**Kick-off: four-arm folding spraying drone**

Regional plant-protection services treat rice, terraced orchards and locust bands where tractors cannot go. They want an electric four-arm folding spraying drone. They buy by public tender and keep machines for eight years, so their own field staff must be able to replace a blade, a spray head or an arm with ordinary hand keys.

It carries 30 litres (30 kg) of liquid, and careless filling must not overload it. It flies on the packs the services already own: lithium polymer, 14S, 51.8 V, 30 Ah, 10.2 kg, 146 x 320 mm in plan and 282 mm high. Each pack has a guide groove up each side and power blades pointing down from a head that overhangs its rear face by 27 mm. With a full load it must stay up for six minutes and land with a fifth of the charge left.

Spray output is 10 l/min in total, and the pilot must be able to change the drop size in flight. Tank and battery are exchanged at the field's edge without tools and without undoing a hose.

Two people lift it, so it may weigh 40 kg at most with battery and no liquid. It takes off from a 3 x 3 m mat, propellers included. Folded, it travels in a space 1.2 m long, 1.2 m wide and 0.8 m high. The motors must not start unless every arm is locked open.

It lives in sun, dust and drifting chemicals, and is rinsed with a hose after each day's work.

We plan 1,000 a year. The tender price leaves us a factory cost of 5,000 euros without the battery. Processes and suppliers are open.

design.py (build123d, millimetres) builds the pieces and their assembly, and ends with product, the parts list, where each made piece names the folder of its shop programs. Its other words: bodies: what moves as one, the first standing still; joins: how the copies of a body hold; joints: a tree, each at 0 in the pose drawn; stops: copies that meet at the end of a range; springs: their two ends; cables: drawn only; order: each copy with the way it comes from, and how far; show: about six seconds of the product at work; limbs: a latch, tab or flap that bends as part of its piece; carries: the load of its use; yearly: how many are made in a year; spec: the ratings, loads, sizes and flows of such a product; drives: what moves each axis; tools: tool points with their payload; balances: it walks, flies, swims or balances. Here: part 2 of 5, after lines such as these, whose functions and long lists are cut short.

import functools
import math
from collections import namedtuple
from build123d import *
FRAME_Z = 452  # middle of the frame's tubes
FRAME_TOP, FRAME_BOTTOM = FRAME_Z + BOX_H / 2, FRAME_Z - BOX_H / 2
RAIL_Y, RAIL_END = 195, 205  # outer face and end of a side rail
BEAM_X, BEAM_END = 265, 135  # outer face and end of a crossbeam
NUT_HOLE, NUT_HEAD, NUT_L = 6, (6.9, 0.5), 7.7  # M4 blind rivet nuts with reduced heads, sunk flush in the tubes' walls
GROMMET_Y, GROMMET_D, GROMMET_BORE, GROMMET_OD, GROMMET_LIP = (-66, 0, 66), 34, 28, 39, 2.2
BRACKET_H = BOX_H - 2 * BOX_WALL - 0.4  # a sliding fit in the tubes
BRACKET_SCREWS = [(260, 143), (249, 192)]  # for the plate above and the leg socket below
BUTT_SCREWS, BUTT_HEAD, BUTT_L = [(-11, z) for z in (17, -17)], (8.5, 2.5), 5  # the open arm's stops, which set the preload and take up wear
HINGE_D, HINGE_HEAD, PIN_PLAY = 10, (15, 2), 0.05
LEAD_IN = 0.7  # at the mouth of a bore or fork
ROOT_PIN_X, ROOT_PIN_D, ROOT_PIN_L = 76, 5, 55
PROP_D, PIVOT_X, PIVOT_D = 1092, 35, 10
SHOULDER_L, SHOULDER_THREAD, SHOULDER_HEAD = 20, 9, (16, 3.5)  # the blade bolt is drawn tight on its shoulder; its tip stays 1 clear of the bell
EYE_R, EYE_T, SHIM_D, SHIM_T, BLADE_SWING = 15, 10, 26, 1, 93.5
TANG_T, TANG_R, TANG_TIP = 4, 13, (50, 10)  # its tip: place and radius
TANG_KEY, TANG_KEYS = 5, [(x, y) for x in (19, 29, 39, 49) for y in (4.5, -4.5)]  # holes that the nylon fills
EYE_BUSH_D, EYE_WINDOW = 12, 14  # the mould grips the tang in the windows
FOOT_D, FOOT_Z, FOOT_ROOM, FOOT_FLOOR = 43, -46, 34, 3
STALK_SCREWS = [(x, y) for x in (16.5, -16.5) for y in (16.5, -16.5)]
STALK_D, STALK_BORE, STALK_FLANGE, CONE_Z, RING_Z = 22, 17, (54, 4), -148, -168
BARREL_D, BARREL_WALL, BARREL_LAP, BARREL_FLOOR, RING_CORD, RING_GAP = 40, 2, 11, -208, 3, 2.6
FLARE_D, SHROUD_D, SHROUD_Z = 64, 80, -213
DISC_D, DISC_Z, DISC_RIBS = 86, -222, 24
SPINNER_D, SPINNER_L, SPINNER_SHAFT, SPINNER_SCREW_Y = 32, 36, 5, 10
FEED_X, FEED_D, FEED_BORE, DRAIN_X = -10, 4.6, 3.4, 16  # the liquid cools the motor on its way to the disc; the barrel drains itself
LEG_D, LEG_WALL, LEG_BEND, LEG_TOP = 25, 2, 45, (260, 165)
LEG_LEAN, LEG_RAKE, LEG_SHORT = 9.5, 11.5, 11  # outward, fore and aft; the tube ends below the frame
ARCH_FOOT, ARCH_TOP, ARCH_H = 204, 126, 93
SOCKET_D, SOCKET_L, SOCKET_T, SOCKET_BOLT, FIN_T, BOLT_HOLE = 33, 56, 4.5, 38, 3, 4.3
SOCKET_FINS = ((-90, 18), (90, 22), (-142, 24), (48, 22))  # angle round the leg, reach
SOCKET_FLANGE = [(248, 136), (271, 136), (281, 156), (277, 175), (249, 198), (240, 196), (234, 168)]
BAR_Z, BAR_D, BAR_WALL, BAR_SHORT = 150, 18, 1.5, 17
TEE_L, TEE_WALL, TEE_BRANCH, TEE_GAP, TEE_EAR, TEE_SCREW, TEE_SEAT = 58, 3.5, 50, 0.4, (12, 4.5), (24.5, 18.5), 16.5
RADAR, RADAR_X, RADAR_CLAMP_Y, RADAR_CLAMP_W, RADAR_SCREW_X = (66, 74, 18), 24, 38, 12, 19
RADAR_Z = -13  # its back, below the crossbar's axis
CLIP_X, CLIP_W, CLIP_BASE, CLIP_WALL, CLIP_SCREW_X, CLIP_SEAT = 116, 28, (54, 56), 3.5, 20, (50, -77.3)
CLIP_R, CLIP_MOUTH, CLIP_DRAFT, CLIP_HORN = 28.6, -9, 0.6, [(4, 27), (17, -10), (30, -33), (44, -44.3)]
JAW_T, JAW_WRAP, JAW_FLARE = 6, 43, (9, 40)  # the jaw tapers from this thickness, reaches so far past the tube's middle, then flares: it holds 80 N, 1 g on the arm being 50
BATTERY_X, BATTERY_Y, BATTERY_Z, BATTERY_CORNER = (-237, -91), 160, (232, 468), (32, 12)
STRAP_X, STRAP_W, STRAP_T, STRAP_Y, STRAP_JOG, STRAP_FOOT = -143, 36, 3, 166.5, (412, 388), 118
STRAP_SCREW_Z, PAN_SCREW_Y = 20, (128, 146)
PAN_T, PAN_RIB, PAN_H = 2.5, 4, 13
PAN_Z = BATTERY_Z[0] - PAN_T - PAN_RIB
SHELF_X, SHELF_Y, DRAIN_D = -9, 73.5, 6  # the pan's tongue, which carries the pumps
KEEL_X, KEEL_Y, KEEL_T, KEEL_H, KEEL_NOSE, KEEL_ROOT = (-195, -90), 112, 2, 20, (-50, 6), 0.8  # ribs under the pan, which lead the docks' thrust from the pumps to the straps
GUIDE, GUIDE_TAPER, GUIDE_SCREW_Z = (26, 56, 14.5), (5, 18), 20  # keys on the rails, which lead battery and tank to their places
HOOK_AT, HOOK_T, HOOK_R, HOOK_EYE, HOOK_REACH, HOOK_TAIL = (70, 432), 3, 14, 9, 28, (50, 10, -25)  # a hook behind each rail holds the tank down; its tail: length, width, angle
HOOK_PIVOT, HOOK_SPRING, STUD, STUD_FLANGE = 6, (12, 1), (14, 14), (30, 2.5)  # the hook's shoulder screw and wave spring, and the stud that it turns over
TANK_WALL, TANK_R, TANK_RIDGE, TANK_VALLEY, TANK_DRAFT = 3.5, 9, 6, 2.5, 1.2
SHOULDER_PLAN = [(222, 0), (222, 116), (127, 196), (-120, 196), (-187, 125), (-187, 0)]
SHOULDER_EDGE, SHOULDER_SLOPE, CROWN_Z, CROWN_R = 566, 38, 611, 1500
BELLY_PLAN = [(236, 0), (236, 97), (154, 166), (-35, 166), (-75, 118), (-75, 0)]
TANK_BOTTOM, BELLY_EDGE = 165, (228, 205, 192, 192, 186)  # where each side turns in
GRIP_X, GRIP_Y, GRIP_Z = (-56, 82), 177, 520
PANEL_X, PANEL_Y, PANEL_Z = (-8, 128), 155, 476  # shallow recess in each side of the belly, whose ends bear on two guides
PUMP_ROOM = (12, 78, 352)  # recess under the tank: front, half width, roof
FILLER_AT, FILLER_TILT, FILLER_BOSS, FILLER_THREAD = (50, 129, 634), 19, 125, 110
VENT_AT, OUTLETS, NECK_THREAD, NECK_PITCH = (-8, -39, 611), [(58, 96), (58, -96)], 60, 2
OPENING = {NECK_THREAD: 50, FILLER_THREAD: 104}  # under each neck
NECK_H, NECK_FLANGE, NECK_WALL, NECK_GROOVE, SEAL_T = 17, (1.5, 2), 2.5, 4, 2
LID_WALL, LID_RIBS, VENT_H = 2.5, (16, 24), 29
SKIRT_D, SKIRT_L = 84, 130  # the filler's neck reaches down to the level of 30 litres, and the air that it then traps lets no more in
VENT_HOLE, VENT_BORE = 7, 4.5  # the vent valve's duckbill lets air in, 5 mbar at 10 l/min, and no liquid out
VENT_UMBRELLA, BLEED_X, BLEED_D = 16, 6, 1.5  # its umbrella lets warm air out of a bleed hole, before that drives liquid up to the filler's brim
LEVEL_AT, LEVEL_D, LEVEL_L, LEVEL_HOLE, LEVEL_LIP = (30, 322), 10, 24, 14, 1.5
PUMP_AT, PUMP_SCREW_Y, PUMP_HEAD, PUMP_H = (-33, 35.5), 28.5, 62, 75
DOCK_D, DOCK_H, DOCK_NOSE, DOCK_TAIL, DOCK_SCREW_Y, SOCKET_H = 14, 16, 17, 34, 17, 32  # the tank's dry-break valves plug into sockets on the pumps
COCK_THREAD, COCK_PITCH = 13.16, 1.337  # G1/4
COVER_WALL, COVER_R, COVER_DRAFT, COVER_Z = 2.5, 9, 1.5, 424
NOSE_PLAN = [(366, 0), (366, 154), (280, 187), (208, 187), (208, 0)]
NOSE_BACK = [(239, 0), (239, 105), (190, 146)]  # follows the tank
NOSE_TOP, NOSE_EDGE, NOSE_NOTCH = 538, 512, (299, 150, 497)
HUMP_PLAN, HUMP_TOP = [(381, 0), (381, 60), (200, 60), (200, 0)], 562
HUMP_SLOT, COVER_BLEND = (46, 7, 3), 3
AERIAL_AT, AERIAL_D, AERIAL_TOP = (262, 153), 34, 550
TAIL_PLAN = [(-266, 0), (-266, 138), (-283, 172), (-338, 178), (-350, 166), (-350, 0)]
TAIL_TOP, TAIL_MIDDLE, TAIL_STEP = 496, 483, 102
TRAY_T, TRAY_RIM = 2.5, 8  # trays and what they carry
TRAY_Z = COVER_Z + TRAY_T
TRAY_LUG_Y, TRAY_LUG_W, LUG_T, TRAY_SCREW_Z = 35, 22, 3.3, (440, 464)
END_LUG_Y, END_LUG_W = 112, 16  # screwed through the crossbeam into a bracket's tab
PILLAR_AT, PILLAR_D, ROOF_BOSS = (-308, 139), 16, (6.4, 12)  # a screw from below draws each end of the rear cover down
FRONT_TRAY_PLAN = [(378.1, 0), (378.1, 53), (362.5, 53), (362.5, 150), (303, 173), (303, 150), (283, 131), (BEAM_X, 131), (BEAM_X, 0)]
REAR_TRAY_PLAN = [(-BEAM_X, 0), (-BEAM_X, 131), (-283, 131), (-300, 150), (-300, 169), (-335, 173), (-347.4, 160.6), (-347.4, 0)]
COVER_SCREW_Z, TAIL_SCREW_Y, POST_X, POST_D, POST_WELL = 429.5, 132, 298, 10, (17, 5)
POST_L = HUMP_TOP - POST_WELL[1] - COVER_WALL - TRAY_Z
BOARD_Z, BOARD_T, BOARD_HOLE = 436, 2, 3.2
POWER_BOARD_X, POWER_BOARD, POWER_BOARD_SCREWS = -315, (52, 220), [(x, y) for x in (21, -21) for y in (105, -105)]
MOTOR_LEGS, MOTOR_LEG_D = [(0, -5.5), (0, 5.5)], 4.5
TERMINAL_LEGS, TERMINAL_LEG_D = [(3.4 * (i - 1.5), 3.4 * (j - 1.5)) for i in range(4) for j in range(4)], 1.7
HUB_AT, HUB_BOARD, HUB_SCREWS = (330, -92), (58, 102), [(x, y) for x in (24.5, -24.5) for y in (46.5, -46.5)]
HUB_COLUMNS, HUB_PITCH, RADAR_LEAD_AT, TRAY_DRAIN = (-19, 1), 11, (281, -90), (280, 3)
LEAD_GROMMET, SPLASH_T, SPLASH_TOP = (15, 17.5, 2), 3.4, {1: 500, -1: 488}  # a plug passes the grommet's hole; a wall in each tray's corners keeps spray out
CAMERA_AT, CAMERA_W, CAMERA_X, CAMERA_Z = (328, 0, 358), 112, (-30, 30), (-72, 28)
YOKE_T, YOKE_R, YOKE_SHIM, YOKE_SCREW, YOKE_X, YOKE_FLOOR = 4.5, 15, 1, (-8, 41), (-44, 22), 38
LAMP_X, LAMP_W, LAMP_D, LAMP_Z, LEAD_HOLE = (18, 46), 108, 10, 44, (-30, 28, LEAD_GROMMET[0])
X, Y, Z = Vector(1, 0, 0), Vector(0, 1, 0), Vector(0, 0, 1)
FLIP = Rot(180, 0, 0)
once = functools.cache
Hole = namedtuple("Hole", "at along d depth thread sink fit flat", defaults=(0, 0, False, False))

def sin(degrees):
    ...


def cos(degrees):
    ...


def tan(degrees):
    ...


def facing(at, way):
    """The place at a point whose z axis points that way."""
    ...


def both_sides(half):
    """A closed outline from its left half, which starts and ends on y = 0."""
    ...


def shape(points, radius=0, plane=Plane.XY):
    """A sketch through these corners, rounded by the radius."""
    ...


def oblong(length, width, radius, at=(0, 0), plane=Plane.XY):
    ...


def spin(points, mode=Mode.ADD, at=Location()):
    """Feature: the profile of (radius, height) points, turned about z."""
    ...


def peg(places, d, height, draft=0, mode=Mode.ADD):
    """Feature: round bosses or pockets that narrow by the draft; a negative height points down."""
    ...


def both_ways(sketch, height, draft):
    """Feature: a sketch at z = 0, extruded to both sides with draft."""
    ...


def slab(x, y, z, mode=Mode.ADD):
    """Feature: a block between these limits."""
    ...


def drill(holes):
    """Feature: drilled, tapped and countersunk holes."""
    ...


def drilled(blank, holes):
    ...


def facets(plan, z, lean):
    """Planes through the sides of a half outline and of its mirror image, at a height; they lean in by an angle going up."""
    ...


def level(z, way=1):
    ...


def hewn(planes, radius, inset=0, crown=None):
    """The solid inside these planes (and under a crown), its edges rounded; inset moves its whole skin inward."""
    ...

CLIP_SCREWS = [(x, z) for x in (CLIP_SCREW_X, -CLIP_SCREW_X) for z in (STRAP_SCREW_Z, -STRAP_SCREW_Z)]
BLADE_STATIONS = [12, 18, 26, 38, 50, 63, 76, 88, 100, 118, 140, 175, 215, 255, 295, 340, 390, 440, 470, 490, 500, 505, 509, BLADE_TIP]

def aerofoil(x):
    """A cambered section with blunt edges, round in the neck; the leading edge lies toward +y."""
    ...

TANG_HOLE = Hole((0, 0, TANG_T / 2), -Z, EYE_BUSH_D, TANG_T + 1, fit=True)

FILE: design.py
def tang_outline():
    tip, r = TANG_TIP
    turn = math.degrees(math.acos((TANG_R - r) / tip))
    with BuildSketch() as outline:
        with BuildLine():
            eye, end = CenterArc((0, 0), TANG_R, turn, 360 - 2 * turn), CenterArc((tip, 0), r, -turn, 2 * turn)
            Line(eye @ 1, end @ 0)
            Line(end @ 1, eye @ 0)
        make_face()
        with Locations(*TANG_KEYS):
            Circle(TANG_KEY / 2, mode=Mode.SUBTRACT)
    return outline.sketch


def make_blade_tang():
    with BuildPart() as tang:
        extrude(tang_outline(), TANG_T / 2, both=True)
        drill([TANG_HOLE])
    return tang.part


@once
def make_blade(hand=1):
    """hand: 1 turns anticlockwise, -1 clockwise."""
    with BuildPart() as blade:
        if hand < 0:
            mirror(make_blade(1), about=Plane.XZ)
        else:
            add(Solid.make_loft([aerofoil(x) for x in BLADE_STATIONS]))
            with BuildSketch() as eye:
                Circle(EYE_R)
                add(oblong(EYE_R + 2, 2 * EYE_R, 0, (EYE_R / 2 + 1, 0)))
            both_ways(eye.sketch, EYE_T, 1)
            peg([(0, 0, -EYE_T / 2)], EYE_WINDOW, EYE_T, mode=Mode.SUBTRACT)
            add(make_blade_tang(), mode=Mode.SUBTRACT)
    return blade.part


# ======== Nozzle, in the arm tip's coordinates

SPIGOT_R, BARREL_TOP = BARREL_D / 2 - BARREL_WALL, RING_Z - RING_GAP
STALK_END = BARREL_TOP - BARREL_LAP
STALK_INSIDE = [(STALK_BORE / 2 + 0.6, FOOT_Z), (STALK_BORE / 2 - 0.4, CONE_Z - 1), (SPIGOT_R - 1.7, RING_Z + 1), (SPIGOT_R - 1.5, STALK_END)]
HEAD_SCREW_Z, HEAD_PLAY = BARREL_TOP - BARREL_LAP / 2, 0.5
HEAD_HOLES = [Hole((0, way * BARREL_D / 2, HEAD_SCREW_Z), -way * Y, 3.2, 5) for way in (1, -1)]  # two screws through barrel and stalk hold the spray head
STALK_HOLES = [*[Hole((x, y, FOOT_Z), -Z, 3.4, STALK_FLANGE[1] + 1) for x, y in STALK_SCREWS], *HEAD_HOLES]


@once
def stalk_blank():
    r, flange, under = STALK_D / 2, STALK_FLANGE[0] / 2, FOOT_Z - STALK_FLANGE[1]
    with BuildPart() as stalk:
        spin([(flange, FOOT_Z), (flange, under - 1), (r, under - 1), (r, FOOT_Z)])
        ridge = STALK_SCREWS[0][0] * tan(0.6)
        extrude(shape([(-2 * STALK_SCREWS[0][0], under + ridge), (0, under - ridge), (2 * STALK_SCREWS[0][0], under + ridge), (0, 0)], plane=Plane.XZ), flange, both=True, mode=Mode.INTERSECT)
        spin([(r + 3.3, FOOT_Z), (r + 3.3, under + 1), (r + 0.6, under - 8), (r - 0.2, CONE_Z), (BARREL_D / 2 - 0.5, RING_Z + 3), (BARREL_D / 2, RING_Z + 0.1),
              (SPIGOT_R - HEAD_PLAY / 2, RING_Z - 0.2), (SPIGOT_R - HEAD_PLAY / 2, STALK_END + 0.5), (SPIGOT_R - 0.7, STALK_END), *STALK_INSIDE[::-1]])
    return stalk.part


def make_nozzle_stalk():
    return drilled(stalk_blank(), STALK_HOLES)


SPINNER_Z = BARREL_FLOOR + BARREL_WALL
BARREL_PINS = [(0, 0, SPINNER_SHAFT + 1), (0, SPINNER_SCREW_Y, 3.4), (0, -SPINNER_SCREW_Y, 3.4), (FEED_X, 0, FEED_D + 0.2), (DRAIN_X, 0, 2)]


@once
def barrel_blank():
    r, wall, flare, rim = BARREL_D / 2, BARREL_WALL, FLARE_D / 2, SHROUD_D / 2
    with BuildPart() as barrel:
        spin([(0, SPINNER_Z), (SPIGOT_R - 0.5, SPINNER_Z), (SPIGOT_R, STALK_END), (SPIGOT_R + 0.11, BARREL_TOP), (r - 0.3, BARREL_TOP), (r + 0.2, SPINNER_Z + 3), (r + 2, SPINNER_Z), (flare, BARREL_FLOOR), (flare, SHROUD_Z + 3),
              (rim - 3, SHROUD_Z + 2), (rim, SHROUD_Z), (rim + 0.1, SHROUD_Z - 3), (rim - wall, SHROUD_Z - 3), (rim - wall - 1, SHROUD_Z), (flare - wall, SHROUD_Z + 1), (flare - wall - 0.5, BARREL_FLOOR - 1.5), (r, BARREL_FLOOR), (0, BARREL_FLOOR)])
        for x, y, d in BARREL_PINS:
            peg([(x, y, BARREL_FLOOR)], d + 0.2, wall, 0.6, Mode.SUBTRACT)
    return barrel.part


def make_nozzle_barrel():
    return drilled(barrel_blank(), HEAD_HOLES)


HUB_TOP, HUB_BOTTOM, SHAFT_FLAT = SHROUD_Z, DISC_Z - 2, 2


def make_spray_disc():
    r = DISC_D / 2
    with BuildPart() as disc:
        spin([(0, HUB_TOP), (5, HUB_TOP), (5.3, DISC_Z + 1), (7, DISC_Z), (r - 14, DISC_Z), (r - 0.08, DISC_Z + 3.5), (r, DISC_Z + 1.5), (r - 14, HUB_BOTTOM), (0, HUB_BOTTOM)])
        with BuildSketch(Plane.XY.offset(DISC_Z - 1)):
            with PolarLocations(r - 20, DISC_RIBS):
                Rectangle(20, 1.2)
        extrude(amount=3.2)
        with BuildSketch(Plane.XY.offset(HUB_BOTTOM)):  # a flat drives it
            Circle(SPINNER_SHAFT / 2 + 0.03)
            with Locations((SHAFT_FLAT + 0.03, 0)):
                Rectangle(2, SPINNER_SHAFT, align=(Align.MIN, Align.CENTER), mode=Mode.SUBTRACT)
        extrude(amount=HUB_TOP - HUB_BOTTOM, mode=Mode.SUBTRACT)
    return disc.part


# ======== Landing gear

LEG_Z = FRAME_Z - BRACKET_H / 2  # the corner bracket's underside
SKID_H = (LEG_Z - LEG_D / 2) / cos(LEG_LEAN)
SKID_PLANE = Plane((0, LEG_TOP[1] + SKID_H * sin(LEG_LEAN), LEG_D / 2), x_dir=X, z_dir=(0, -cos(LEG_LEAN), -sin(LEG_LEAN)))  # the left one
SKID_HALF = [(LEG_TOP[0] + LEG_SHORT * sin(LEG_RAKE), SKID_H - LEG_SHORT * cos(LEG_RAKE)), (LEG_TOP[0] + SKID_H * tan(LEG_RAKE), 0), (ARCH_FOOT, 0), (ARCH_TOP, ARCH_H)]
SKID_PATH = SKID_HALF + [(-x, y) for x, y in SKID_HALF[::-1]]
LEG_WAY = SKID_PLANE.y_dir * cos(LEG_RAKE) - X * sin(LEG_RAKE)  # up the front left leg
LEG_PLANE = Plane((*LEG_TOP, LEG_Z), x_dir=-SKID_PLANE.z_dir, z_dir=LEG_WAY)  # x: square to the skid, outward
BAR_AT = LEG_PLANE.origin - LEG_WAY * ((LEG_Z - BAR_Z) / LEG_WAY.Z)
BAR_ANGLE = math.degrees(math.asin(-LEG_WAY.Y))  # by which a crossbar is off square to the legs


def leg_at(x, y):
    """The top of a leg: z up the leg, x outward."""
    return Plane((x * LEG_TOP[0], y * LEG_TOP[1], LEG_Z), x_dir=(0, y * LEG_PLANE.x_dir.Y, LEG_PLANE.x_dir.Z), z_dir=(x * LEG_WAY.X, y * LEG_WAY.Y, LEG_WAY.Z))


def tee_at(x, y):
    """Where a crossbar meets a leg: y up the leg, x toward the other leg."""
    up = leg_at(x, y).z_dir
    inward = (-y * Y - up * up.dot(-y * Y)).normalized()
    return Plane((x * BAR_AT.X, y * BAR_AT.Y, BAR_Z), x_dir=inward, z_dir=inward.cross(up))


def skid_holes():
    """For the bolts of the sockets and the tees."""
    bolts = [bolt for leg, tee in ((leg_at(x, 1), tee_at(x, 1)) for x in (1, -1)) for bolt in ((leg.origin - leg.z_dir * SOCKET_BOLT, leg.x_dir), (tee.origin, tee.z_dir))]
    ends = [[SKID_PLANE.to_local_coords(at + along * way * LEG_D / 2) for way in (-1, 1)] for at, along in bolts]
    return [Hole(tuple(a), (b - a).normalized(), BOLT_HOLE, LEG_D + 1) for a, b in ends]


def make_skid():
    with BuildPart() as skid:
        with BuildLine() as path:
            FilletPolyline(*SKID_PATH, radius=LEG_BEND)
        with BuildSketch(Plane((*SKID_PATH[0], 0), z_dir=(sin(LEG_RAKE), -cos(LEG_RAKE), 0))):
            Circle(LEG_D / 2)
            Circle(LEG_D / 2 - LEG_WALL, mode=Mode.SUBTRACT)
        sweep(path=path.line)
        drill(skid_holes())
    return skid.part


@once
def socket_blank(hand=1):
    """z runs up the leg from the frame's underside. hand: 1 front left and rear right, -1 the others."""
    frame = LEG_PLANE.to_local_coords
    top = Plane(frame(Vector(0, 0, LEG_Z)), x_dir=frame(LEG_PLANE.origin + X), z_dir=frame(LEG_PLANE.origin + Z))
    with BuildPart() as socket:
        peg([(0, 0, 5)], SOCKET_D + 0.8, -SOCKET_L - 5, 0.8)
        for turn, reach in SOCKET_FINS:
            with BuildPart():
                extrude(shape([(0, 8), (reach + 0.5, 8), (reach, -8), (SOCKET_D / 2 - 0.5, 4 - SOCKET_L), (0, 4 - SOCKET_L)], plane=Plane.XZ.rotated((0, 0, turn))), FIN_T, both=True)
                extrude(oblong(2 * SOCKET_D, FIN_T + 0.6, 0, plane=Plane.XY.offset(8).rotated((0, 0, turn))), -SOCKET_L - 8, taper=0.55, mode=Mode.INTERSECT)
        extrude(oblong(SOCKET_D + 1.4, 10, 1.5, plane=Plane.XY.offset(5)), -SOCKET_BOLT - 12, taper=0.6)  # seats for the cross bolt
        split(bisect_by=top.offset(-1), keep=Keep.BOTTOM)
        flange = shape(SOCKET_FLANGE, 3, top)
        loft([flange, Pos(0, 0, -SOCKET_T / LEG_WAY.Z) * offset(flange, -0.08, mode=Mode.PRIVATE)])
        peg([(0, 0, -SOCKET_L)], LEG_D - 0.1, SOCKET_L - LEG_SHORT, 0.8, Mode.SUBTRACT)
        peg([(0, 0, -SOCKET_L)], LEG_D + 2 * LEAD_IN, 3, 25, Mode.SUBTRACT)
        peg([(0, 0, 6)], LEG_D, 3 - LEG_SHORT - 6, 2, Mode.SUBTRACT)
        if hand < 0:
            mirror(about=Plane.XZ, mode=Mode.REPLACE)
    return socket.part


def socket_holes(hand=1):
    down = LEG_PLANE.to_local_coords(LEG_PLANE.origin - Z)
    places = [LEG_PLANE.to_local_coords(Vector(x, y, LEG_Z)) for x, y in BRACKET_SCREWS]
    return [Hole((0, 0, -SOCKET_L), Z, LEG_D, SOCKET_L - LEG_SHORT, flat=True), Hole((SOCKET_D / 2 + 1, 0, -SOCKET_BOLT), -X, BOLT_HOLE, SOCKET_D + 2),
            *[Hole((p.X, hand * p.Y, p.Z), Vector(down.X, hand * down.Y, down.Z), 5.5, SOCKET_T + 1) for p in places]]


def make_leg_socket(hand=1):
    return drilled(socket_blank(hand), socket_holes(hand))


def tee_screws(hand=1):
    """In the tee's plane, where y runs up the leg and the crossbar leaves toward hand * x."""
    return [(hand * TEE_SCREW[0], TEE_SCREW[0] * tan(BAR_ANGLE) + way * TEE_SCREW[1]) for way in (1, -1)]


def make_tee_half(hand=1):
    branch = facing((0, 0, 0), (cos(BAR_ANGLE), sin(BAR_ANGLE), 0))
    (x, upper), (_, lower) = tee_screws()
    r = TEE_EAR[0] / 2
    with BuildPart() as tee:
        ends = [(0, -TEE_L / 2), (LEG_D / 2, -TEE_L / 2), (LEG_D / 2 + TEE_WALL, 0.5 - TEE_L / 2)]
        spin(ends + [(a, -b) for a, b in ends[::-1]], at=Rot(90, 0, 0))
        spin([(0, 0), (BAR_D / 2 + TEE_WALL, 0), (BAR_D / 2 + TEE_WALL - 1, TEE_BRANCH - 0.5), (BAR_D / 2, TEE_BRANCH), (0, TEE_BRANCH)], at=branch)
        split(bisect_by=Plane.XY.offset(TEE_GAP))
        reach = TEE_BRANCH - 6
        ear = [(8, upper + r - 1), (x + r, upper + r), (x + r + 2, upper - r + 3), (reach, reach * tan(BAR_ANGLE) + BAR_D / 2), (reach, reach * tan(BAR_ANGLE) - BAR_D / 2),
               (x + r + 2, lower + r - 1), (x + r, lower - r), (8, lower - r - 1)]
        extrude(shape(ear, 4, Plane.XY.offset(TEE_GAP)), TEE_EAR[1] - TEE_GAP, taper=2)
        peg([(0, 0, LEG_D / 2 - 2)], TEE_EAR[0] - 2, TEE_SEAT + 2 - LEG_D / 2, 5)
        peg([facing((0, -TEE_L, 0), Y)], LEG_D, 2 * TEE_L, mode=Mode.SUBTRACT)
        peg([(0, 0, LEG_D / 2 - 2)], BOLT_HOLE, TEE_WALL + 4, -1, Mode.SUBTRACT)
        peg([branch], BAR_D, TEE_L, mode=Mode.SUBTRACT)
        peg([(*p, 0) for p in tee_screws()], 4.4, TEE_EAR[1] + 1, -1, Mode.SUBTRACT)
        if hand < 0:
            mirror(about=Plane.YZ, mode=Mode.REPLACE)
    return tee.part


BAR_L = 2 * (BAR_AT.Y - BAR_SHORT)


def make_crossbar():
    with BuildPart() as bar:
        Cylinder(BAR_D / 2, BAR_L)
        Cylinder(BAR_D / 2 - BAR_WALL, BAR_L, mode=Mode.SUBTRACT)
    return bar.part


RADAR_CLAMP_HOLES = [Hole((RADAR_SCREW_X, RADAR_Z + 9.5, 0), -Y, 4.5, 10)]


@once
def radar_clamp_blank():
    """A slit ring along z, whose two lips a screw draws down onto the radar."""
    with BuildPart() as clamp:
        with BuildSketch() as profile:
            Circle(-RADAR_Z)
            add(shape([(0, RADAR_Z), (RADAR_SCREW_X + 6, RADAR_Z), (RADAR_SCREW_X + 6, RADAR_Z + 9.5), (0, RADAR_Z + 9.5)]))
            Circle(BAR_D / 2, mode=Mode.SUBTRACT)
            add(shape([(0, RADAR_Z + 4), (RADAR_SCREW_X + 7, RADAR_Z + 4), (RADAR_SCREW_X + 7, RADAR_Z + 5.5), (0, RADAR_Z + 5.5)]), mode=Mode.SUBTRACT)
        both_ways(profile.sketch, RADAR_CLAMP_W, 0.6)
    return clamp.part


def make_radar_clamp():
    return drilled(radar_clamp_blank(), RADAR_CLAMP_HOLES)


# ======== Arm clips and battery cradle

CLIP_HOLES = [Hole((0, z, x), X, 4.5, CLIP_WALL + 1) for x, z in CLIP_SCREWS]


def clip_core():
    """The hollow in its back."""
    (u, v), half = CLIP_SEAT, CLIP_W / 2 - 2.6
    with BuildPart() as core:
        with BuildSketch():
            add(shape([(-40, 21), (3.4, 19.5), (14.2, -11.3), (27.6, -35), (41.5, -46.4), (41.5, v + 11), (-40, v + 9)], 1))
            with Locations((u, v)):
                Circle(CLIP_R + 3, mode=Mode.SUBTRACT)
        extrude(amount=CLIP_W, both=True)
        extrude(shape([(-50, half + 0.8), (u, half - 0.8), (u, 0.8 - half), (-50, -half - 0.8)], plane=Plane.XZ), -v, both=True, mode=Mode.INTERSECT)
    return core.part


@once
def clip_blank():
    """x leaves the rail's face, y points up from its middle; the mouth faces the way the tube comes in."""
    (u, v), r, top = CLIP_SEAT, CLIP_R, CLIP_BASE[1] / 2

    def round_seat(radius, turn):
        return Vector(u + radius * cos(turn + CLIP_MOUTH), v + radius * sin(turn + CLIP_MOUTH))

    roof, lip, chin, heel = round_seat(r, 90), round_seat(r, JAW_WRAP - 90), round_seat(r + CLIP_WALL, JAW_WRAP - 95), round_seat(r + JAW_T, 175)
    flare = X.rotate(Axis.Z, CLIP_MOUTH - JAW_FLARE[1])
    tip, finger = lip + flare * JAW_FLARE[0], roof + X.rotate(Axis.Z, CLIP_MOUTH) * 19
    with BuildPart() as clip:
        with BuildSketch() as profile:
            with BuildLine():
                Polyline(heel, (12, -42), (-2, 2 - top), (-2, top - 1), *CLIP_HORN, (u + 24, v + r), finger, roof)
                RadiusArc(roof, round_seat(r, 200), -r)
                RadiusArc(round_seat(r, 200), lip, -r)
                Polyline(lip, tip, tip - Z.cross(flare) * CLIP_WALL, chin)
                ThreePointArc(chin, round_seat(r + JAW_T - 0.5, 250), heel)
            make_face()
            fillet(profile.vertices().sort_by_distance(lip)[0], 3)
            fillet([corner for corner in profile.vertices() if corner.X > tip.X - CLIP_WALL + 0.5], 1.2)
        both_ways(profile.sketch, CLIP_W, CLIP_DRAFT)
        both_ways(oblong(2 * CLIP_WALL, CLIP_BASE[1], 0), CLIP_BASE[0], CLIP_DRAFT)
        split(bisect_by=Plane.YZ)
        add(clip_core(), mode=Mode.SUBTRACT)
    return clip.part


def make_arm_clip():
    return drilled(clip_blank(), CLIP_HOLES)


STRAP_LINE = [(RAIL_Y + STRAP_T / 2, FRAME_TOP - 2), (RAIL_Y + STRAP_T / 2, STRAP_JOG[0]), (STRAP_Y + STRAP_T / 2, STRAP_JOG[1]), (STRAP_Y + STRAP_T / 2, PAN_Z - STRAP_T / 2), (STRAP_FOOT, PAN_Z - STRAP_T / 2)]
STRAP_HOLES = [Hole((0, RAIL_Y + STRAP_T, FRAME_Z + z), -Y, 4.5, STRAP_T) for z in (STRAP_SCREW_Z, -STRAP_SCREW_Z)]


def make_battery_strap():
    with BuildPart() as strap:
        with BuildLine(Plane.YZ) as path:
            FilletPolyline(*STRAP_LINE, radius=1.5 * STRAP_T)
        with BuildSketch(Plane((0, *STRAP_LINE[0]))):
            Rectangle(STRAP_W, STRAP_T)
        sweep(path=path.line)
        drill(STRAP_HOLES + [Hole((0, y, PAN_Z), -Z, 4.5, STRAP_T) for y in PAN_SCREW_Y])
    return strap.part


def battery_plan(grow, z):
    (back, front), (a, b) = BATTERY_X, BATTERY_CORNER
    half = [(back, 0), (back, BATTERY_Y - a), (back + a, BATTERY_Y), (front - b, BATTERY_Y), (front, BATTERY_Y - b), (front, 0)]
    with BuildSketch(Plane.XY.offset(z)) as plan:
        add(shape(both_sides(half), 8))
        if grow:
            offset(amount=grow)
    return plan.sketch


PAN_SCREWS = [(STRAP_X, way * y) for way in (1, -1) for y in PAN_SCREW_Y]
PUMP_SCREWS = [(PUMP_AT[0], way * PUMP_AT[1] + y) for way in (1, -1) for y in (PUMP_SCREW_Y, -PUMP_SCREW_Y)]

def make_battery_pan():
    top, front = Plane.XY.offset(PAN_Z + PAN_H), BATTERY_X[1] + 0.9 + PAN_T
    with BuildPart() as pan:
        extrude(battery_plan(0.9 + PAN_T, PAN_Z + PAN_H), -PAN_H, taper=1.5)
        extrude(oblong(SHELF_X - STRAP_X, 2 * SHELF_Y, 6, ((SHELF_X + STRAP_X) / 2, 0), top), -PAN_H, taper=1.5)
        extrude(battery_plan(0.9, PAN_Z + PAN_H), PAN_T - PAN_H, taper=1.5, mode=Mode.SUBTRACT)
        extrude(oblong(SHELF_X - PAN_T - front, 2 * (SHELF_Y - PAN_T), 6 - PAN_T, ((SHELF_X - PAN_T + front) / 2, 0), top), PAN_T - PAN_H, taper=1.5, mode=Mode.SUBTRACT)
        for x in (-52, -18, 18, 36):  # the battery stands on these ribs
            extrude(oblong(2, 2 * BATTERY_Y - 22, 0, (STRAP_X + x, 0), Plane.XY.offset(PAN_Z + PAN_T)), PAN_RIB, taper=1.5)
        under, (back, ahead), tip = Plane.XY.offset(PAN_Z), KEEL_X, SHELF_X - PAN_T
        for x in KEEL_X:
            extrude(oblong(KEEL_T, 2 * KEEL_Y + KEEL_T, 0, (x, 0), under), -KEEL_H, taper=0.5)
        for y, end in [(way * y, end) for way in (1, -1) for y, end in ((KEEL_Y, ahead), (PUMP_AT[1], tip))]:
            extrude(oblong(end - back, KEEL_T, 0, ((back + end) / 2, y), under), -KEEL_H, taper=0.5)
        extrude(shape([(KEEL_NOSE[0], PAN_Z - KEEL_H), (tip, PAN_Z - KEEL_NOSE[1]), (tip, PAN_Z - KEEL_H)], plane=Plane.XZ), SHELF_Y, both=True, mode=Mode.SUBTRACT)
        fillet([edge for edge in pan.edges() if edge.center().Z < PAN_Z + 0.1 and edge.is_interior], KEEL_ROOT)
        peg([(*p, PAN_Z) for p in PAN_SCREWS + PUMP_SCREWS], 4.5, PAN_T, mode=Mode.SUBTRACT)
        peg([(x, 0, PAN_Z) for x in (BATTERY_X[0] + 12, STRAP_X, front + 12)], DRAIN_D, PAN_T, mode=Mode.SUBTRACT)
    return pan.part


def make_guide():
    """z leaves the rail's inner face; y points up, to the tapered end."""
    (w, h, t), (narrow, long) = GUIDE, GUIDE_TAPER

    def outline(inset, z):
        half = [(w / 2 - inset, inset - h / 2), (w / 2 - inset, h / 2 - long), (w / 2 - narrow - 0.8 * inset, h / 2 - inset)]
        return shape(half + [(-x, y) for x, y in half[::-1]], 3 - inset / 3, Plane.XY.offset(z))

    with BuildPart() as guide:
        extrude(outline(0, 0), t, taper=1)
        chamfer(guide.faces().sort_by(Axis.Z)[-1].edges(), 1.5)
        extrude(outline(3, t), PAN_T - t, taper=1, mode=Mode.SUBTRACT)
        extrude(shape([(h / 2 - long, t + 0.1), (h / 2 + 1, t + 0.1), (h / 2 + 1, PAN_T)], plane=Plane.YZ), w, both=True, mode=Mode.SUBTRACT)
        peg([(0, y, 0) for y in (GUIDE_SCREW_Z, -GUIDE_SCREW_Z)], 4.5, PAN_T, mode=Mode.SUBTRACT)
    return guide.part


HOOK_OPEN = round(math.degrees(math.asin((PANEL_X[1] - GUIDE[0] - HOOK_AT[0] - HOOK_R) / HOOK_REACH)))  # its back meets the front guide


def hook_outline():
    """The stud stands straight above the pivot, so that the tank's pull does not turn the hook."""
    (long, wide, angle), throat = HOOK_TAIL, STUD[0] / 2 + 0.2
    stud, along = Vector(0, HOOK_REACH), X.rotate(Axis.Z, angle)
    side, root, nose = Z.cross(along) * wide / 2, along * math.sqrt(HOOK_EYE ** 2 - wide ** 2 / 4), Y.rotate(Axis.Z, 25)
    with BuildSketch() as outline:
        with BuildLine():
            ThreePointArc(Y * HOOK_EYE, -X * HOOK_EYE, root - side)
            Line(root - side, along * long - side)
            ThreePointArc(along * long - side, along * (long + wide / 2), along * long + side)
            Polyline(along * long + side, root + side + along * 2, stud + X * HOOK_R)
            RadiusArc(stud + X * HOOK_R, stud + nose * HOOK_R, -HOOK_R)
            Polyline(stud + nose * HOOK_R, stud + nose * HOOK_R - Y * (HOOK_R * nose.Y - throat), stud + Y * throat)
            RadiusArc(stud + Y * throat, stud + X.rotate(Axis.Z, -55) * throat, throat)
            Line(stud + X.rotate(Axis.Z, -55) * throat, Y * HOOK_EYE)
        make_face()
        Circle(HOOK_PIVOT / 2 + 0.1, mode=Mode.SUBTRACT)
    return outline.sketch


def make_tank_hook():
    with BuildPart() as hook:
        extrude(hook_outline(), HOOK_T / 2, both=True)
    return hook.part


# ======== Tank

FILLER = Pos(*FILLER_AT) * Rot(-FILLER_TILT, 0, 0)
NECK_SEATS = [Pos(*VENT_AT), *(Pos(x, y, TANK_BOTTOM) * FLIP for x, y in OUTLETS)]
DOCK_SCREWS = [(PUMP_AT[0] + DOCK_TAIL / 2, way * PUMP_AT[1] + y) for way in (1, -1) for y in (DOCK_SCREW_Y, -DOCK_SCREW_Y)]
LEVEL_Y, STUD_Y = (-PANEL_Y + (PANEL_Z - z) * tan(TANK_DRAFT) for z in (LEVEL_AT[1], HOOK_AT[1] + HOOK_REACH))
TANK_HOLES = [*[Hole(tuple(seat.position), -Plane(seat).z_dir, OPENING[NECK_THREAD], TANK_WALL + 2, flat=True) for seat in NECK_SEATS],
              *[Hole((*p, PUMP_ROOM[2]), Z, NUT_HOLE, TANK_WALL + 1) for p in DOCK_SCREWS], Hole((LEVEL_AT[0], LEVEL_Y - 1, LEVEL_AT[1]), Y, LEVEL_HOLE, TANK_WALL + 3)]


def recess(x, y, top, inset, radius=6):
    """A hollow in the tank, open below, between these limits."""
    sides = [Plane((x[0], 0, top), z_dir=(-1, 0, tan(2))), Plane((x[1], 0, top), z_dir=(1, 0, tan(2))), Plane((0, y[0], top), z_dir=(0, -1, tan(TANK_DRAFT))), Plane((0, y[1], top), z_dir=(0, 1, tan(TANK_DRAFT)))]
    return hewn(sides + level(top), radius, -inset)


def grip_room(way, inset=0):
    return recess(GRIP_X, sorted((way * GRIP_Y, way * 300)), GRIP_Z, inset, 10)


def creases(solid, valleys):
    """The solid's sharp ridges, or its sharp valleys."""
    sides = {}
    for face in solid.faces():
        for edge in face.edges():
            sides.setdefault(edge, []).append(face.normal_at(edge @ 0.5))
    return [edge for edge, pair in sides.items() if pair[0].get_angle(pair[-1]) > 20 and (pair[0].cross(pair[-1]).dot(edge % 0.5) < 0) == valleys]


@once
def tank_body(inset=0):
    """The tank's outside, or with its wall as the inset, its inside."""
    shoulder = facets(SHOULDER_PLAN, SHOULDER_EDGE, (TANK_DRAFT, *[-TANK_DRAFT] * 4)) + facets(SHOULDER_PLAN, SHOULDER_EDGE, SHOULDER_SLOPE) + level(FRAME_TOP, -1)
    belly = facets(BELLY_PLAN, FRAME_TOP, -TANK_DRAFT) + facets(BELLY_PLAN, tuple(z + 6 for z in BELLY_EDGE), -42) + level(TANK_BOTTOM, -1)
    with BuildPart() as tank:
        add(hewn(shoulder, TANK_R, inset, (CROWN_Z, CROWN_R)))
        add([grip_room(way, inset) for way in (1, -1)], mode=Mode.SUBTRACT)
        add(hewn(belly + facets(SHOULDER_PLAN[:2], FRAME_TOP + 12, 50) + level(GRIP_Z), TANK_R + 3, inset))
        for way in (1, -1):
            add(recess(PANEL_X, sorted((way * PANEL_Y, way * 300)), PANEL_Z, inset, 3), mode=Mode.SUBTRACT)
        add(recess((-200, PUMP_ROOM[0]), (-PUMP_ROOM[1], PUMP_ROOM[1]), PUMP_ROOM[2], inset), mode=Mode.SUBTRACT)
        with BuildPart():
            peg([(*FILLER_AT[:2], SHOULDER_EDGE - 10)], FILLER_BOSS - 2 * inset, 110)
            split(bisect_by=Plane(FILLER).offset(-inset), keep=Keep.BOTTOM)
        spin([(0, -6), (NECK_THREAD, -6), (NECK_THREAD / 2 + 4, 0), (0, 0)], at=NECK_SEATS[0] * Pos(0, 0, -inset))
        fillet(creases(tank.solid(), False), TANK_RIDGE - inset)
        fillet(creases(tank.solid(), True), TANK_VALLEY + inset)
    return tank.part


def make_tank():
    with BuildPart() as tank:
        add(tank_body())
        add(tank_body(TANK_WALL), mode=Mode.SUBTRACT)
        peg([FILLER], OPENING[FILLER_THREAD], -TANK_WALL - 1, mode=Mode.SUBTRACT)
        drill(TANK_HOLES)
    return tank.part


def make_tank_stud():
    """Its flange is spin-welded to the tank."""
    (d, high), (flange, t) = STUD, STUD_FLANGE
    with BuildPart() as stud:
        peg([(0, 0, 0)], flange, t, 1)
        peg([(0, 0, t)], d, high - t, 1)
        peg([(0, 0, 0)], d - 2 * TANK_WALL, high - t, 1, Mode.SUBTRACT)
    return stud.part


def neck_profile(thread):
    """Its flange is welded to the tank; z = 0 is the tank's face."""
    r, bore, hole = thread / 2, OPENING[thread] / 2 - NECK_WALL, OPENING[thread] / 2 - 0.1
    root, flange, t = r - 1.4, r + NECK_FLANGE[0], NECK_FLANGE[1]
    skirt = [(SKIRT_D / 2, -14), (SKIRT_D / 2 - SKIRT_L * tan(1), -SKIRT_L)]
    foot = [*skirt, *((x - NECK_WALL, z + (z > -SKIRT_L)) for x, z in skirt[::-1]), (bore - 0.4, -1)] if thread == FILLER_THREAD else [(bore, -2)]
    return [(bore, NECK_H), (r - 1.2, NECK_H), (r, NECK_H - 1.2), (r, t + NECK_GROOVE), (root, t + NECK_GROOVE), (root, t), (flange, t), (flange, 0), (hole, 0), (hole, -2), *foot]


def make_neck(thread=NECK_THREAD):
    with BuildPart() as neck:
        spin(neck_profile(thread))
    return neck.part


LID_RIM, LID_ROOF = NECK_FLANGE[1] + 1, NECK_H + SEAL_T * 0.85
LID_RELIEF = (LID_ROOF - 5.3, LID_ROOF - 0.3)  # the seal snaps into it
VENT = Hole((0, 0, VENT_H), -Z, VENT_HOLE, LID_WALL + 1)
BLEED = Hole((BLEED_X, 0, VENT_H), -Z, BLEED_D, LID_WALL + 1)
COCK_HOLE = Hole((0, 0, LID_ROOF + LID_WALL + 6), -Z, COCK_THREAD, LID_WALL + 10, LID_WALL + 9)


@once
def lid_blank(kind):
    """A screw cap as moulded: the filler's, the small one on top, or an outlet's."""
    thread, ribs = (FILLER_THREAD, LID_RIBS[1]) if kind == "filler" else (NECK_THREAD, LID_RIBS[0])
    r, top = thread / 2 + LID_WALL + 0.3, VENT_H if kind == "vent" else LID_ROOF + LID_WALL
    core = thread / 2 - 1.3
    with BuildPart() as lid:
        crown = [(r - 2, top), (0, top)]
        roof, bead = top - LID_WALL, OPENING[thread] / 2  # in the tall cap, a ring reaches down to the seal
        ring = [(bead - 1.1, roof), (bead - 0.9, LID_ROOF), (bead + 0.9, LID_ROOF), (bead + 1.1, roof)] if kind == "vent" else []
        spin([(core, LID_RIM), (r, LID_RIM), (r - 0.4, top - 1.6), *crown, (0, roof), *ring, (core - (roof - LID_RIM) * tan(0.73), roof)])
        with BuildSketch(Plane.XY.offset(LID_RIM)):
            with PolarLocations(r, ribs):
                RectangleRounded(3.6, 4.5, 1.2)
        extrude(amount=top - LID_RIM - 2.5, taper=1.5)
        if kind == "filler":
            extrude(oblong(thread - 40, 5, 2, plane=Plane.XY.offset(top)), 3, taper=5)
            extrude(oblong(34, 20, 2, (0, 18), Plane.XY.offset(top)), -0.6, mode=Mode.SUBTRACT)
        if kind == "vent":
            spin([(r - 8, top), (r - 7.7, top - 0.5), (r - 6.3, top - 0.5), (r - 6, top)], Mode.SUBTRACT)
        if kind == "outlet":
            peg([(0, 0, top)], COCK_THREAD + 7, 6, 2)
            peg([(0, 0, LID_ROOF)], COCK_THREAD - 2, LID_WALL + 4, 2, Mode.SUBTRACT)
    return lid.part


def make_lid(kind="vent"):
    r = (FILLER_THREAD if kind == "filler" else NECK_THREAD) / 2
    with BuildPart() as lid:
        add(lid_blank(kind))
        spin([(r - 2, LID_RIM), (r, LID_RIM), (r, LID_RELIEF[0]), (r + 0.2, LID_RELIEF[0]), (r + 0.2, LID_RELIEF[1]), (r - 2, LID_RELIEF[1])], Mode.SUBTRACT)
        if kind != "filler":
            drill([COCK_HOLE] if kind == "outlet" else [VENT, BLEED])
    return lid.part


def make_lid_seal(thread=NECK_THREAD):
    with BuildPart() as seal:
        with BuildSketch():
            Circle(thread / 2 - 0.25)
            Circle(OPENING[thread] / 2 - NECK_WALL, mode=Mode.SUBTRACT)
        extrude(amount=SEAL_T)
    return seal.part


# ======== Covers and trays

@once
def nose_body(inset=0):
    """The front cover's outside, or with its wall as the inset, its inside, which runs on just below the rim."""
    floor = level(COVER_Z - 30, -1)
    with BuildPart() as nose:
        add(hewn(facets(NOSE_PLAN, COVER_Z, COVER_DRAFT) + facets(NOSE_PLAN, (0, NOSE_EDGE + 18, NOSE_EDGE, NOSE_EDGE + 8), (None, 40, 44, 40)) + level(NOSE_TOP) + floor, COVER_R + 4, inset))
        add(hewn(facets(HUMP_PLAN, COVER_Z, (3.5, 2.5, 2)) + facets(HUMP_PLAN[:2], HUMP_TOP - 60, 14) + level(HUMP_TOP) + floor, COVER_R - 2, inset))
        for way in (1, -1):
            r, top = AERIAL_D / 2 - inset, AERIAL_TOP - inset
            spin([(0, NOSE_EDGE - 8), (r + 11, NOSE_EDGE - 8), (r + 8.5, NOSE_EDGE + 10), (r + 0.5, top - 5), (r - 1, top - 1), (r - 2.5, top), (0, top)], at=Pos(AERIAL_AT[0], way * AERIAL_AT[1]))
        fillet([edge for edge in creases(nose.solid(), True) if abs(edge.center().Y) > AERIAL_AT[1] - 1.5 * AERIAL_D], COVER_BLEND + inset)
        if not inset:
            fillet(creases(nose.solid(), True), COVER_BLEND - 1)
        add(hewn([Plane(p.origin, z_dir=-p.z_dir) for p in facets(NOSE_BACK[::-1], FRAME_TOP, COVER_DRAFT)], 12, -inset), mode=Mode.SUBTRACT)
        peg([(POST_X, 0, HUMP_TOP + 1)], POST_WELL[0] + 2 * inset, -POST_WELL[1] - 1 - inset, 8, Mode.SUBTRACT)
        long, wide, deep = HUMP_SLOT
        extrude(oblong(wide + 2 * inset, long + 2 * inset, wide / 2 + inset - 0.5, (POST_X, 0), Plane.XY.offset(HUMP_TOP)), -deep - inset, taper=5, mode=Mode.SUBTRACT)
        split(bisect_by=Plane.XY.offset(COVER_Z - bool(inset)))
    return nose.part


def nose_notches():
    """Room for the frame, the forks and their levers."""
    x, y, z = NOSE_NOTCH
    with BuildPart() as room:
        extrude(shape([(150, 400), (BEAM_X + 2, 400), (BEAM_X, FRAME_TOP + 0.5), (150, FRAME_TOP + 0.5)], plane=Plane.XZ), 250, both=True)
        for way in (1, -1):
            extrude(shape([(150, 400), (x + 2, 400), (x, z - 8), (x - 8, z), (BEAM_X - 36, z), (BEAM_X - 48, FRAME_TOP + 5), (150, FRAME_TOP + 5)], plane=Plane.XZ.offset(-way * y)), -way * 100)
    return room.part


NOSE_SCREW_X = HUMP_PLAN[0][0] - (COVER_SCREW_Z - COVER_Z) * tan(3.5)
NOSE_HOLES = [Hole((POST_X, 0, HUMP_TOP), -Z, 4.5, POST_WELL[1] + COVER_WALL + 1), Hole((NOSE_SCREW_X + 1, 0, COVER_SCREW_Z), -X, 3.2, COVER_WALL + 2)]


@once
def nose_blank():
    with BuildPart() as cover:
        add(nose_body())
        add([nose_body(COVER_WALL), nose_notches()], mode=Mode.SUBTRACT)
    return cover.part


def make_front_cover():
    return drilled(nose_blank(), NOSE_HOLES)


@once
def tail_body(inset=0):
    with BuildPart() as tail:
        add(hewn(facets(TAIL_PLAN, COVER_Z, COVER_DRAFT) + level(TAIL_TOP) + level(COVER_Z - 30, -1), COVER_R - 2, inset))
        dip = [Plane((0, way * TAIL_STEP, TAIL_TOP), z_dir=(0, way, -0.25)) for way in (1, -1)]
        add(hewn(dip + level(TAIL_MIDDLE, -1), 3, -inset), mode=Mode.SUBTRACT)
        fillet(creases(tail.solid(), False), COVER_BLEND + 1 - inset)
        split(bisect_by=Plane.XY.offset(COVER_Z - bool(inset)))
    return tail.part


def tail_notches():
    """The front wall is open against the crossbeam and the corner brackets."""
    with BuildPart() as room:
        extrude(shape([(-250, 165), (-280, 168), (-290, 180), (-290, 160), (-276, 120), (-276, -120), (-290, -160), (-290, -180), (-280, -168), (-250, -165)], plane=Plane.XY.offset(COVER_Z - 5)), TAIL_MIDDLE - COVER_Z - 2, taper=1.5)
    return room.part


PILLARS, PILLAR_TOP = [(PILLAR_AT[0], way * PILLAR_AT[1]) for way in (1, -1)], TAIL_TOP - COVER_WALL - ROOF_BOSS[1]
TAIL_SCREW_X = TAIL_PLAN[-1][0] + (COVER_SCREW_Z - COVER_Z) * tan(COVER_DRAFT)
TAIL_HOLES = [Hole((TAIL_SCREW_X - 1, y, COVER_SCREW_Z), X, 3.2, COVER_WALL + 2) for y in (TAIL_SCREW_Y, -TAIL_SCREW_Y)]


@once
def tail_blank():
    with BuildPart() as cover:
        add(tail_body())
        add([tail_body(COVER_WALL), tail_notches()], mode=Mode.SUBTRACT)
        peg([(*p, TAIL_TOP - COVER_WALL) for p in PILLARS], ROOF_BOSS[0] + 0.4, -ROOF_BOSS[1], 1)
        peg([(*p, PILLAR_TOP) for p in PILLARS], 2.4, ROOF_BOSS[1], 0.5, Mode.SUBTRACT)
    return cover.part


def make_rear_cover():
    return drilled(tail_blank(), TAIL_HOLES)


TRAY_LUGS = [(way * y, wide, screws) for way in (1, -1) for y, wide, screws in ((TRAY_LUG_Y, TRAY_LUG_W, TRAY_SCREW_Z), (END_LUG_Y, END_LUG_W, (FRAME_Z,)))]


def tray(plan, way, bosses):
    """Feature: a floor with a rim, a splash wall in each corner, four braced lugs for the crossbeam, and bosses for a board. way: 1 in front, -1 behind."""
    floor = shape(both_sides(plan), 3, Plane.XY.offset(COVER_Z))
    extrude(floor, TRAY_RIM, taper=COVER_DRAFT)
    with BuildSketch(Plane.XY.offset(TRAY_Z)) as room:
        add(shape(both_sides(plan), 3))
        offset(amount=-TRAY_T - 0.1, kind=Kind.INTERSECTION)
    extrude(room.sketch, TRAY_RIM, taper=-0.6, mode=Mode.SUBTRACT)
    corner, top = plan[-2:-6:-1] if way > 0 else plan[1:5], SPLASH_TOP[way]
    edge, end = corner[-1]
    outside = [(way * (BEAM_X + 6), corner[0][1] - 0.2), *((x + way * 0.2, y - 0.2) for x, y in corner[1:-1]), (edge + way * 0.2, end - 4)]
    inside = [(x + way * across, y - along) for (x, y), (across, along) in zip(outside, ((0, SPLASH_T), (SPLASH_T * 0.4, SPLASH_T), (SPLASH_T, SPLASH_T * 0.4), (SPLASH_T, 0)))]
    for side in (1, -1):
        extrude(shape([(x, side * y) for x, y in outside + inside[::-1]], plane=Plane.XY.offset(TRAY_Z)), top - TRAY_Z, taper=0.55)
    for y, wide, screws in TRAY_LUGS:
        top = screws[-1] + 6
        side = [(BEAM_X, COVER_Z), (BEAM_X + 21, COVER_Z), (BEAM_X + 21, TRAY_Z + 4), (BEAM_X + 4, top), (BEAM_X, top)]
        with BuildPart(mode=Mode.PRIVATE) as lug:
            extrude(shape([(way * x, z) for x, z in side], plane=Plane.XZ.offset(-y)), wide, both=True)
            extrude(oblong(80, wide, 0, (way * BEAM_X, y), Plane.XY.offset(COVER_Z)), top - COVER_Z, taper=0.55, mode=Mode.INTERSECT)
            extrude(oblong(30, wide - 2 * TRAY_T - 1, 0, (way * (BEAM_X + LUG_T + 15), y), Plane.XY.offset(TRAY_Z)), top - TRAY_Z, taper=-0.55, mode=Mode.SUBTRACT)
        add(lug.part)
    peg([(*p, TRAY_Z) for p in bosses], 6.4, BOARD_Z - TRAY_Z, 1)
    peg([(*p, BOARD_Z) for p in bosses], 2.4, TRAY_Z - BOARD_Z, 0.5, Mode.SUBTRACT)


def lug_holes(way):
    return [Hole((way * (BEAM_X + LUG_T - (z - TRAY_Z) * tan(0.55)), y, z), -way * X, 4.5, 4) for y, _, screws in TRAY_LUGS for z in screws]


def floor_holes(way):
    """For the radar's lead, and to let out what water gets in."""
    drains = [Hole((way * TRAY_DRAIN[0], y, TRAY_Z), -Z, TRAY_DRAIN[1], TRAY_T + 1) for y in (GROMMET_Y[0], GROMMET_Y[2])]
    return [Hole((way * RADAR_LEAD_AT[0], way * RADAR_LEAD_AT[1], TRAY_Z), -Z, LEAD_GROMMET[0], TRAY_T + 1), *drains]


HUB_BOSSES = [(HUB_AT[0] + x, HUB_AT[1] + y) for x, y in HUB_SCREWS]
POWER_BOSSES = [(POWER_BOARD_X + x, y) for x, y in POWER_BOARD_SCREWS]
YOKE_SCREWS = [(CAMERA_AT[0] + YOKE_SCREW[0], way * YOKE_SCREW[1]) for way in (1, -1)]
FRONT_TRAY_HOLES = [*lug_holes(1), *[Hole((*p, TRAY_Z), -Z, 4.5, TRAY_T + 1) for p in [*YOKE_SCREWS, (POST_X, 0)]], Hole((CAMERA_AT[0] + LEAD_HOLE[0], LEAD_HOLE[1], TRAY_Z), -Z, LEAD_HOLE[2], TRAY_T + 1),
                    Hole((FRONT_TRAY_PLAN[0][0], 0, COVER_SCREW_Z), -X, 2.3, 13), *floor_holes(1)]
REAR_TRAY_HOLES = [*lug_holes(-1), *[Hole((*p, PILLAR_TOP), -Z, 3.2, TRAY_T + 1) for p in PILLARS],
                   *floor_holes(-1), *[Hole((REAR_TRAY_PLAN[-1][0], y, COVER_SCREW_Z), X, 2.3, 13) for y in (TAIL_SCREW_Y, -TAIL_SCREW_Y)]]


def cover_boss(x, y):
    """Feature: the block that takes a cover's screw, just inside the rim at x."""
    extrude(oblong(11, 5.9, 1, (x - math.copysign(5.6, x), y), Plane.XY.offset(TRAY_Z)), COVER_SCREW_Z + 4 - TRAY_Z, taper=COVER_DRAFT)


@once
def front_tray_blank():
    with BuildPart() as part:
        tray(FRONT_TRAY_PLAN, 1, HUB_BOSSES)
        cover_boss(FRONT_TRAY_PLAN[0][0], 0)
    return part.part


@once
def rear_tray_blank():
    with BuildPart() as part:
        tray(REAR_TRAY_PLAN, -1, POWER_BOSSES)
        for y in (TAIL_SCREW_Y, -TAIL_SCREW_Y):
            cover_boss(REAR_TRAY_PLAN[-1][0], y)
        peg([(*p, TRAY_Z) for p in PILLARS], PILLAR_D, PILLAR_TOP - TRAY_Z, COVER_DRAFT)
        peg([(*p, COVER_Z) for p in PILLARS], PILLAR_D - 4.4, PILLAR_TOP - TRAY_T - COVER_Z, COVER_DRAFT, Mode.SUBTRACT)
    return part.part


def make_front_tray():
    return drilled(front_tray_blank(), FRONT_TRAY_HOLES)


def make_rear_tray():
    return drilled(rear_tray_blank(), REAR_TRAY_HOLES)


POST_HOLES = [Hole((0, 0, 0), Z, 4, 13, 10.5), Hole((0, 0, POST_L), -Z, 4, 13, 10.5)]


def make_cover_post():
    with BuildPart() as post:
        peg([(0, 0, 0)], POST_D, POST_L)
        drill(POST_HOLES)
    return post.part


def make_board(size=HUB_BOARD, screws=HUB_SCREWS):
    with BuildPart() as board:
        extrude(oblong(*size, 0), BOARD_T)
        peg([(*p, 0) for p in screws], BOARD_HOLE, BOARD_T, mode=Mode.SUBTRACT)
    return board.part


def make_power_board():
    with BuildPart() as board:
        add(make_board(POWER_BOARD, POWER_BOARD_SCREWS))
        for sockets, legs, d in ((MOTOR_PLUGS, MOTOR_LEGS, MOTOR_LEG_D), (TERMINALS, TERMINAL_LEGS, TERMINAL_LEG_D)):
            peg([(x + u, y + v, 0) for x, y in sockets.values() for u, v in legs], d, BOARD_T, mode=Mode.SUBTRACT)
    return board.part


YOKE_TOP, YOKE_Y = COVER_Z - CAMERA_AT[2], CAMERA_W / 2 + YOKE_SHIM
YOKE_HOLES = [*[Hole((0, way * (YOKE_Y + YOKE_T + 1), 0), -way * Y, 5.2, YOKE_T + 2) for way in (1, -1)], Hole((LAMP_X[1], 0, LAMP_Z), -X, LAMP_D, 5), Hole((*LEAD_HOLE[:2], YOKE_FLOOR), Z, LEAD_HOLE[2], 4)]


@once
def yoke_blank():
    """A box under the tray with the lamp's bar in front, two cheeks, and a rib behind that stops the camera."""
    top, middle, length = Plane.XY.offset(YOKE_TOP), sum(YOKE_X) / 2, YOKE_X[1] - YOKE_X[0]
    lamp, deep, wide = sum(LAMP_X) / 2, LAMP_X[1] - LAMP_X[0], 2 * (YOKE_Y + YOKE_T) + 2
    with BuildPart() as yoke:
        extrude(oblong(length, wide, 7, (middle, 0), top), YOKE_FLOOR - YOKE_TOP, taper=1)
        extrude(oblong(deep, LAMP_W, 9, (lamp, 0), top), CAMERA_Z[1] - YOKE_TOP, taper=1)
        fillet(yoke.faces().sort_by(Axis.Z)[0].edges(), TRAY_T)
        with BuildSketch(Plane.XZ) as cheek:
            Circle(YOKE_R)
            add(shape([(-YOKE_R, 0), (YOKE_R, 0), (YOKE_R + 1, YOKE_FLOOR + 2), (-YOKE_R - 10, YOKE_FLOOR + 2)]))
        for way in (1, -1):
            with BuildPart():
                extrude(Pos(0, way * (YOKE_Y + YOKE_T / 2)) * cheek.sketch, YOKE_T, both=True)
                extrude(oblong(length, YOKE_T - 2 * YOKE_R * tan(0.55), 0, (0, way * (YOKE_Y + YOKE_T / 2)), Plane.XY.offset(-YOKE_R)), YOKE_TOP, taper=-0.55, mode=Mode.INTERSECT)
        extrude(oblong(3, 40, 0, (YOKE_X[0] + 2.2, 0), Plane.XY.offset(YOKE_FLOOR + 1)), -CAMERA_X[0] - YOKE_FLOOR - 1, taper=1)
        extrude(oblong(length - 5, wide - 5, 4.5, (middle, 0), top), YOKE_FLOOR + TRAY_T - YOKE_TOP, taper=1, mode=Mode.SUBTRACT)
        extrude(oblong(deep - 5, LAMP_W - 5, 6.5, (lamp, 0), top), CAMERA_Z[1] + TRAY_T - YOKE_TOP, taper=1, mode=Mode.SUBTRACT)
        extrude(oblong(12, 30, 0, (LAMP_X[0], 0), top), YOKE_FLOOR + TRAY_T - YOKE_TOP, taper=1, mode=Mode.SUBTRACT)
        bosses = [(YOKE_SCREW[0], way * YOKE_SCREW[1]) for way in (1, -1)]
        peg([(*p, YOKE_FLOOR + TRAY_T) for p in bosses], 9, YOKE_TOP - YOKE_FLOOR - TRAY_T, 0.6)
        peg([(*p, YOKE_TOP) for p in bosses], 3.6, YOKE_FLOOR + TRAY_T - YOKE_TOP, 0.5, Mode.SUBTRACT)
    return yoke.part


def make_camera_yoke():
    return drilled(yoke_blank(), YOKE_HOLES)


# ======== Bought: fasteners, to their standards. Those that go into a metal thread without a lock nut get medium thread locker

KEY = {3: 2.5, 4: 3, 5: 4, 6: 5}


def key_socket(top, across, deep):
    with BuildSketch(Plane.XY.offset(top)) as socket:
        RegularPolygon(across / 2, 6, major_radius=False)
    extrude(socket.sketch, -deep, mode=Mode.SUBTRACT)


def shank(d, length):
    return [(0, -length), (d * 0.4, -length), (d / 2, d * 0.1 - length)]


@once
def make_cap_screw(d=4, length=10):  # ISO 4762
    head = {3: 5.5, 4: 7, 5: 8.5, 6: 10}[d] / 2
    with BuildPart() as screw:
        spin([*shank(d, length), (d / 2, 0), (head, 0), (head, 0.9 * d), (head - 0.1 * d, d), (0, d)])
        key_socket(d, KEY[d], 0.55 * d)
    return screw.part


@once
def make_button_screw(d=4, length=10):  # ISO 7380
    head, high = {3: 5.7, 4: 7.6, 5: 9.5, 6: 10.5}[d] / 2, 0.55 * d
    with BuildPart() as screw:
        spin([*shank(d, length), (d / 2, 0), (head, 0), (head, 0.15 * high), (0.85 * head, 0.5 * high), (0.48 * head, high), (0, high)])
        key_socket(high, KEY[d] * 0.8, 0.6 * high)
    return screw.part


def make_sunk_screw(d=6, length=20):  # ISO 10642
    with BuildPart() as screw:
        spin([*shank(d, length), (d / 2, -0.62 * d), (1.12 * d, 0), (0, 0)])
        key_socket(0, KEY[d] * 0.8, 0.4 * d)
    return screw.part


@once
def make_tapping_screw(d=4.2, length=13):
    head, high = 0.95 * d, 0.83 * d
    with BuildPart() as screw:
        spin([(0, -length), (0.1 * d, -length), (d / 2, 0.8 * d - length), (d / 2, 0), (head, 0), (head, 0.58 * high), (0.65 * head, high), (0, high)])
        for x, y in ((d / 2, d / 10), (d / 10, d / 2)):
            slab((-x, x), (-y, y), (high / 2, high), Mode.SUBTRACT)
    return screw.part


def make_lock_nut():  # ISO 10511 M4
    with BuildPart() as nut:
        with BuildSketch():
            RegularPolygon(3.5, 6, major_radius=False)
        extrude(amount=3.2)
        spin([(0, 3.2), (3.3, 3.2), (2.8, 5), (0, 5)])
        peg([(0, 0, 0)], 4, 5, mode=Mode.SUBTRACT)
    return nut.part


def make_ring(bore=4.3, outside=9, high=0.8):
    """Washers, shims and bearing rings."""
    with BuildPart() as ring:
        spin([(bore / 2, 0), (outside / 2, 0), (outside / 2, high), (bore / 2, high)])
    return ring.part


def make_rod(d=ROOT_PIN_D, length=ROOT_PIN_L):
    with BuildPart() as rod:
        spin([(0, 0), (0.4 * d, 0), (d / 2, 0.1 * d), (d / 2, length - 0.1 * d), (0.4 * d, length), (0, length)])
    return rod.part


def make_o_ring(bore=36, cord=3):
    with BuildPart() as ring:
        Torus((bore + cord) / 2, cord / 2)
    return ring.part


def make_hook_screw():
    r, long = HOOK_PIVOT / 2, HOOK_T + HOOK_SPRING[1]
    with BuildPart() as screw:
        spin([*shank(4, 9), (2, 0), (r, 0), (r, long), (5.5, long), (5.5, long + 2.5), (5, long + 3), (0, long + 3)])
        key_socket(long + 3, 3, 2.5)
    return screw.part


def make_shoulder_screw():
    head, high = SHOULDER_HEAD[0] / 2, SHOULDER_HEAD[1]
    with BuildPart() as screw:
        spin([*shank(8, SHOULDER_THREAD), (4, 0), ((PIVOT_D - PIN_PLAY) / 2, 0), ((PIVOT_D - PIN_PLAY) / 2, SHOULDER_L), (head, SHOULDER_L), (head, SHOULDER_L + high / 2), (head - 2, SHOULDER_L + high), (0, SHOULDER_L + high)])
        key_socket(SHOULDER_L + high, 5, high)
    return screw.part


def make_butt_screw():
    head, high = BUTT_HEAD[0] / 2, BUTT_HEAD[1]
    with BuildPart() as screw:
        spin([*shank(5, BUTT_L), (2.5, 0), (head, 0), (head, high - 0.2), (head - 0.2, high), (0, high)])
        key_socket(high, 3, 2)
    return screw.part
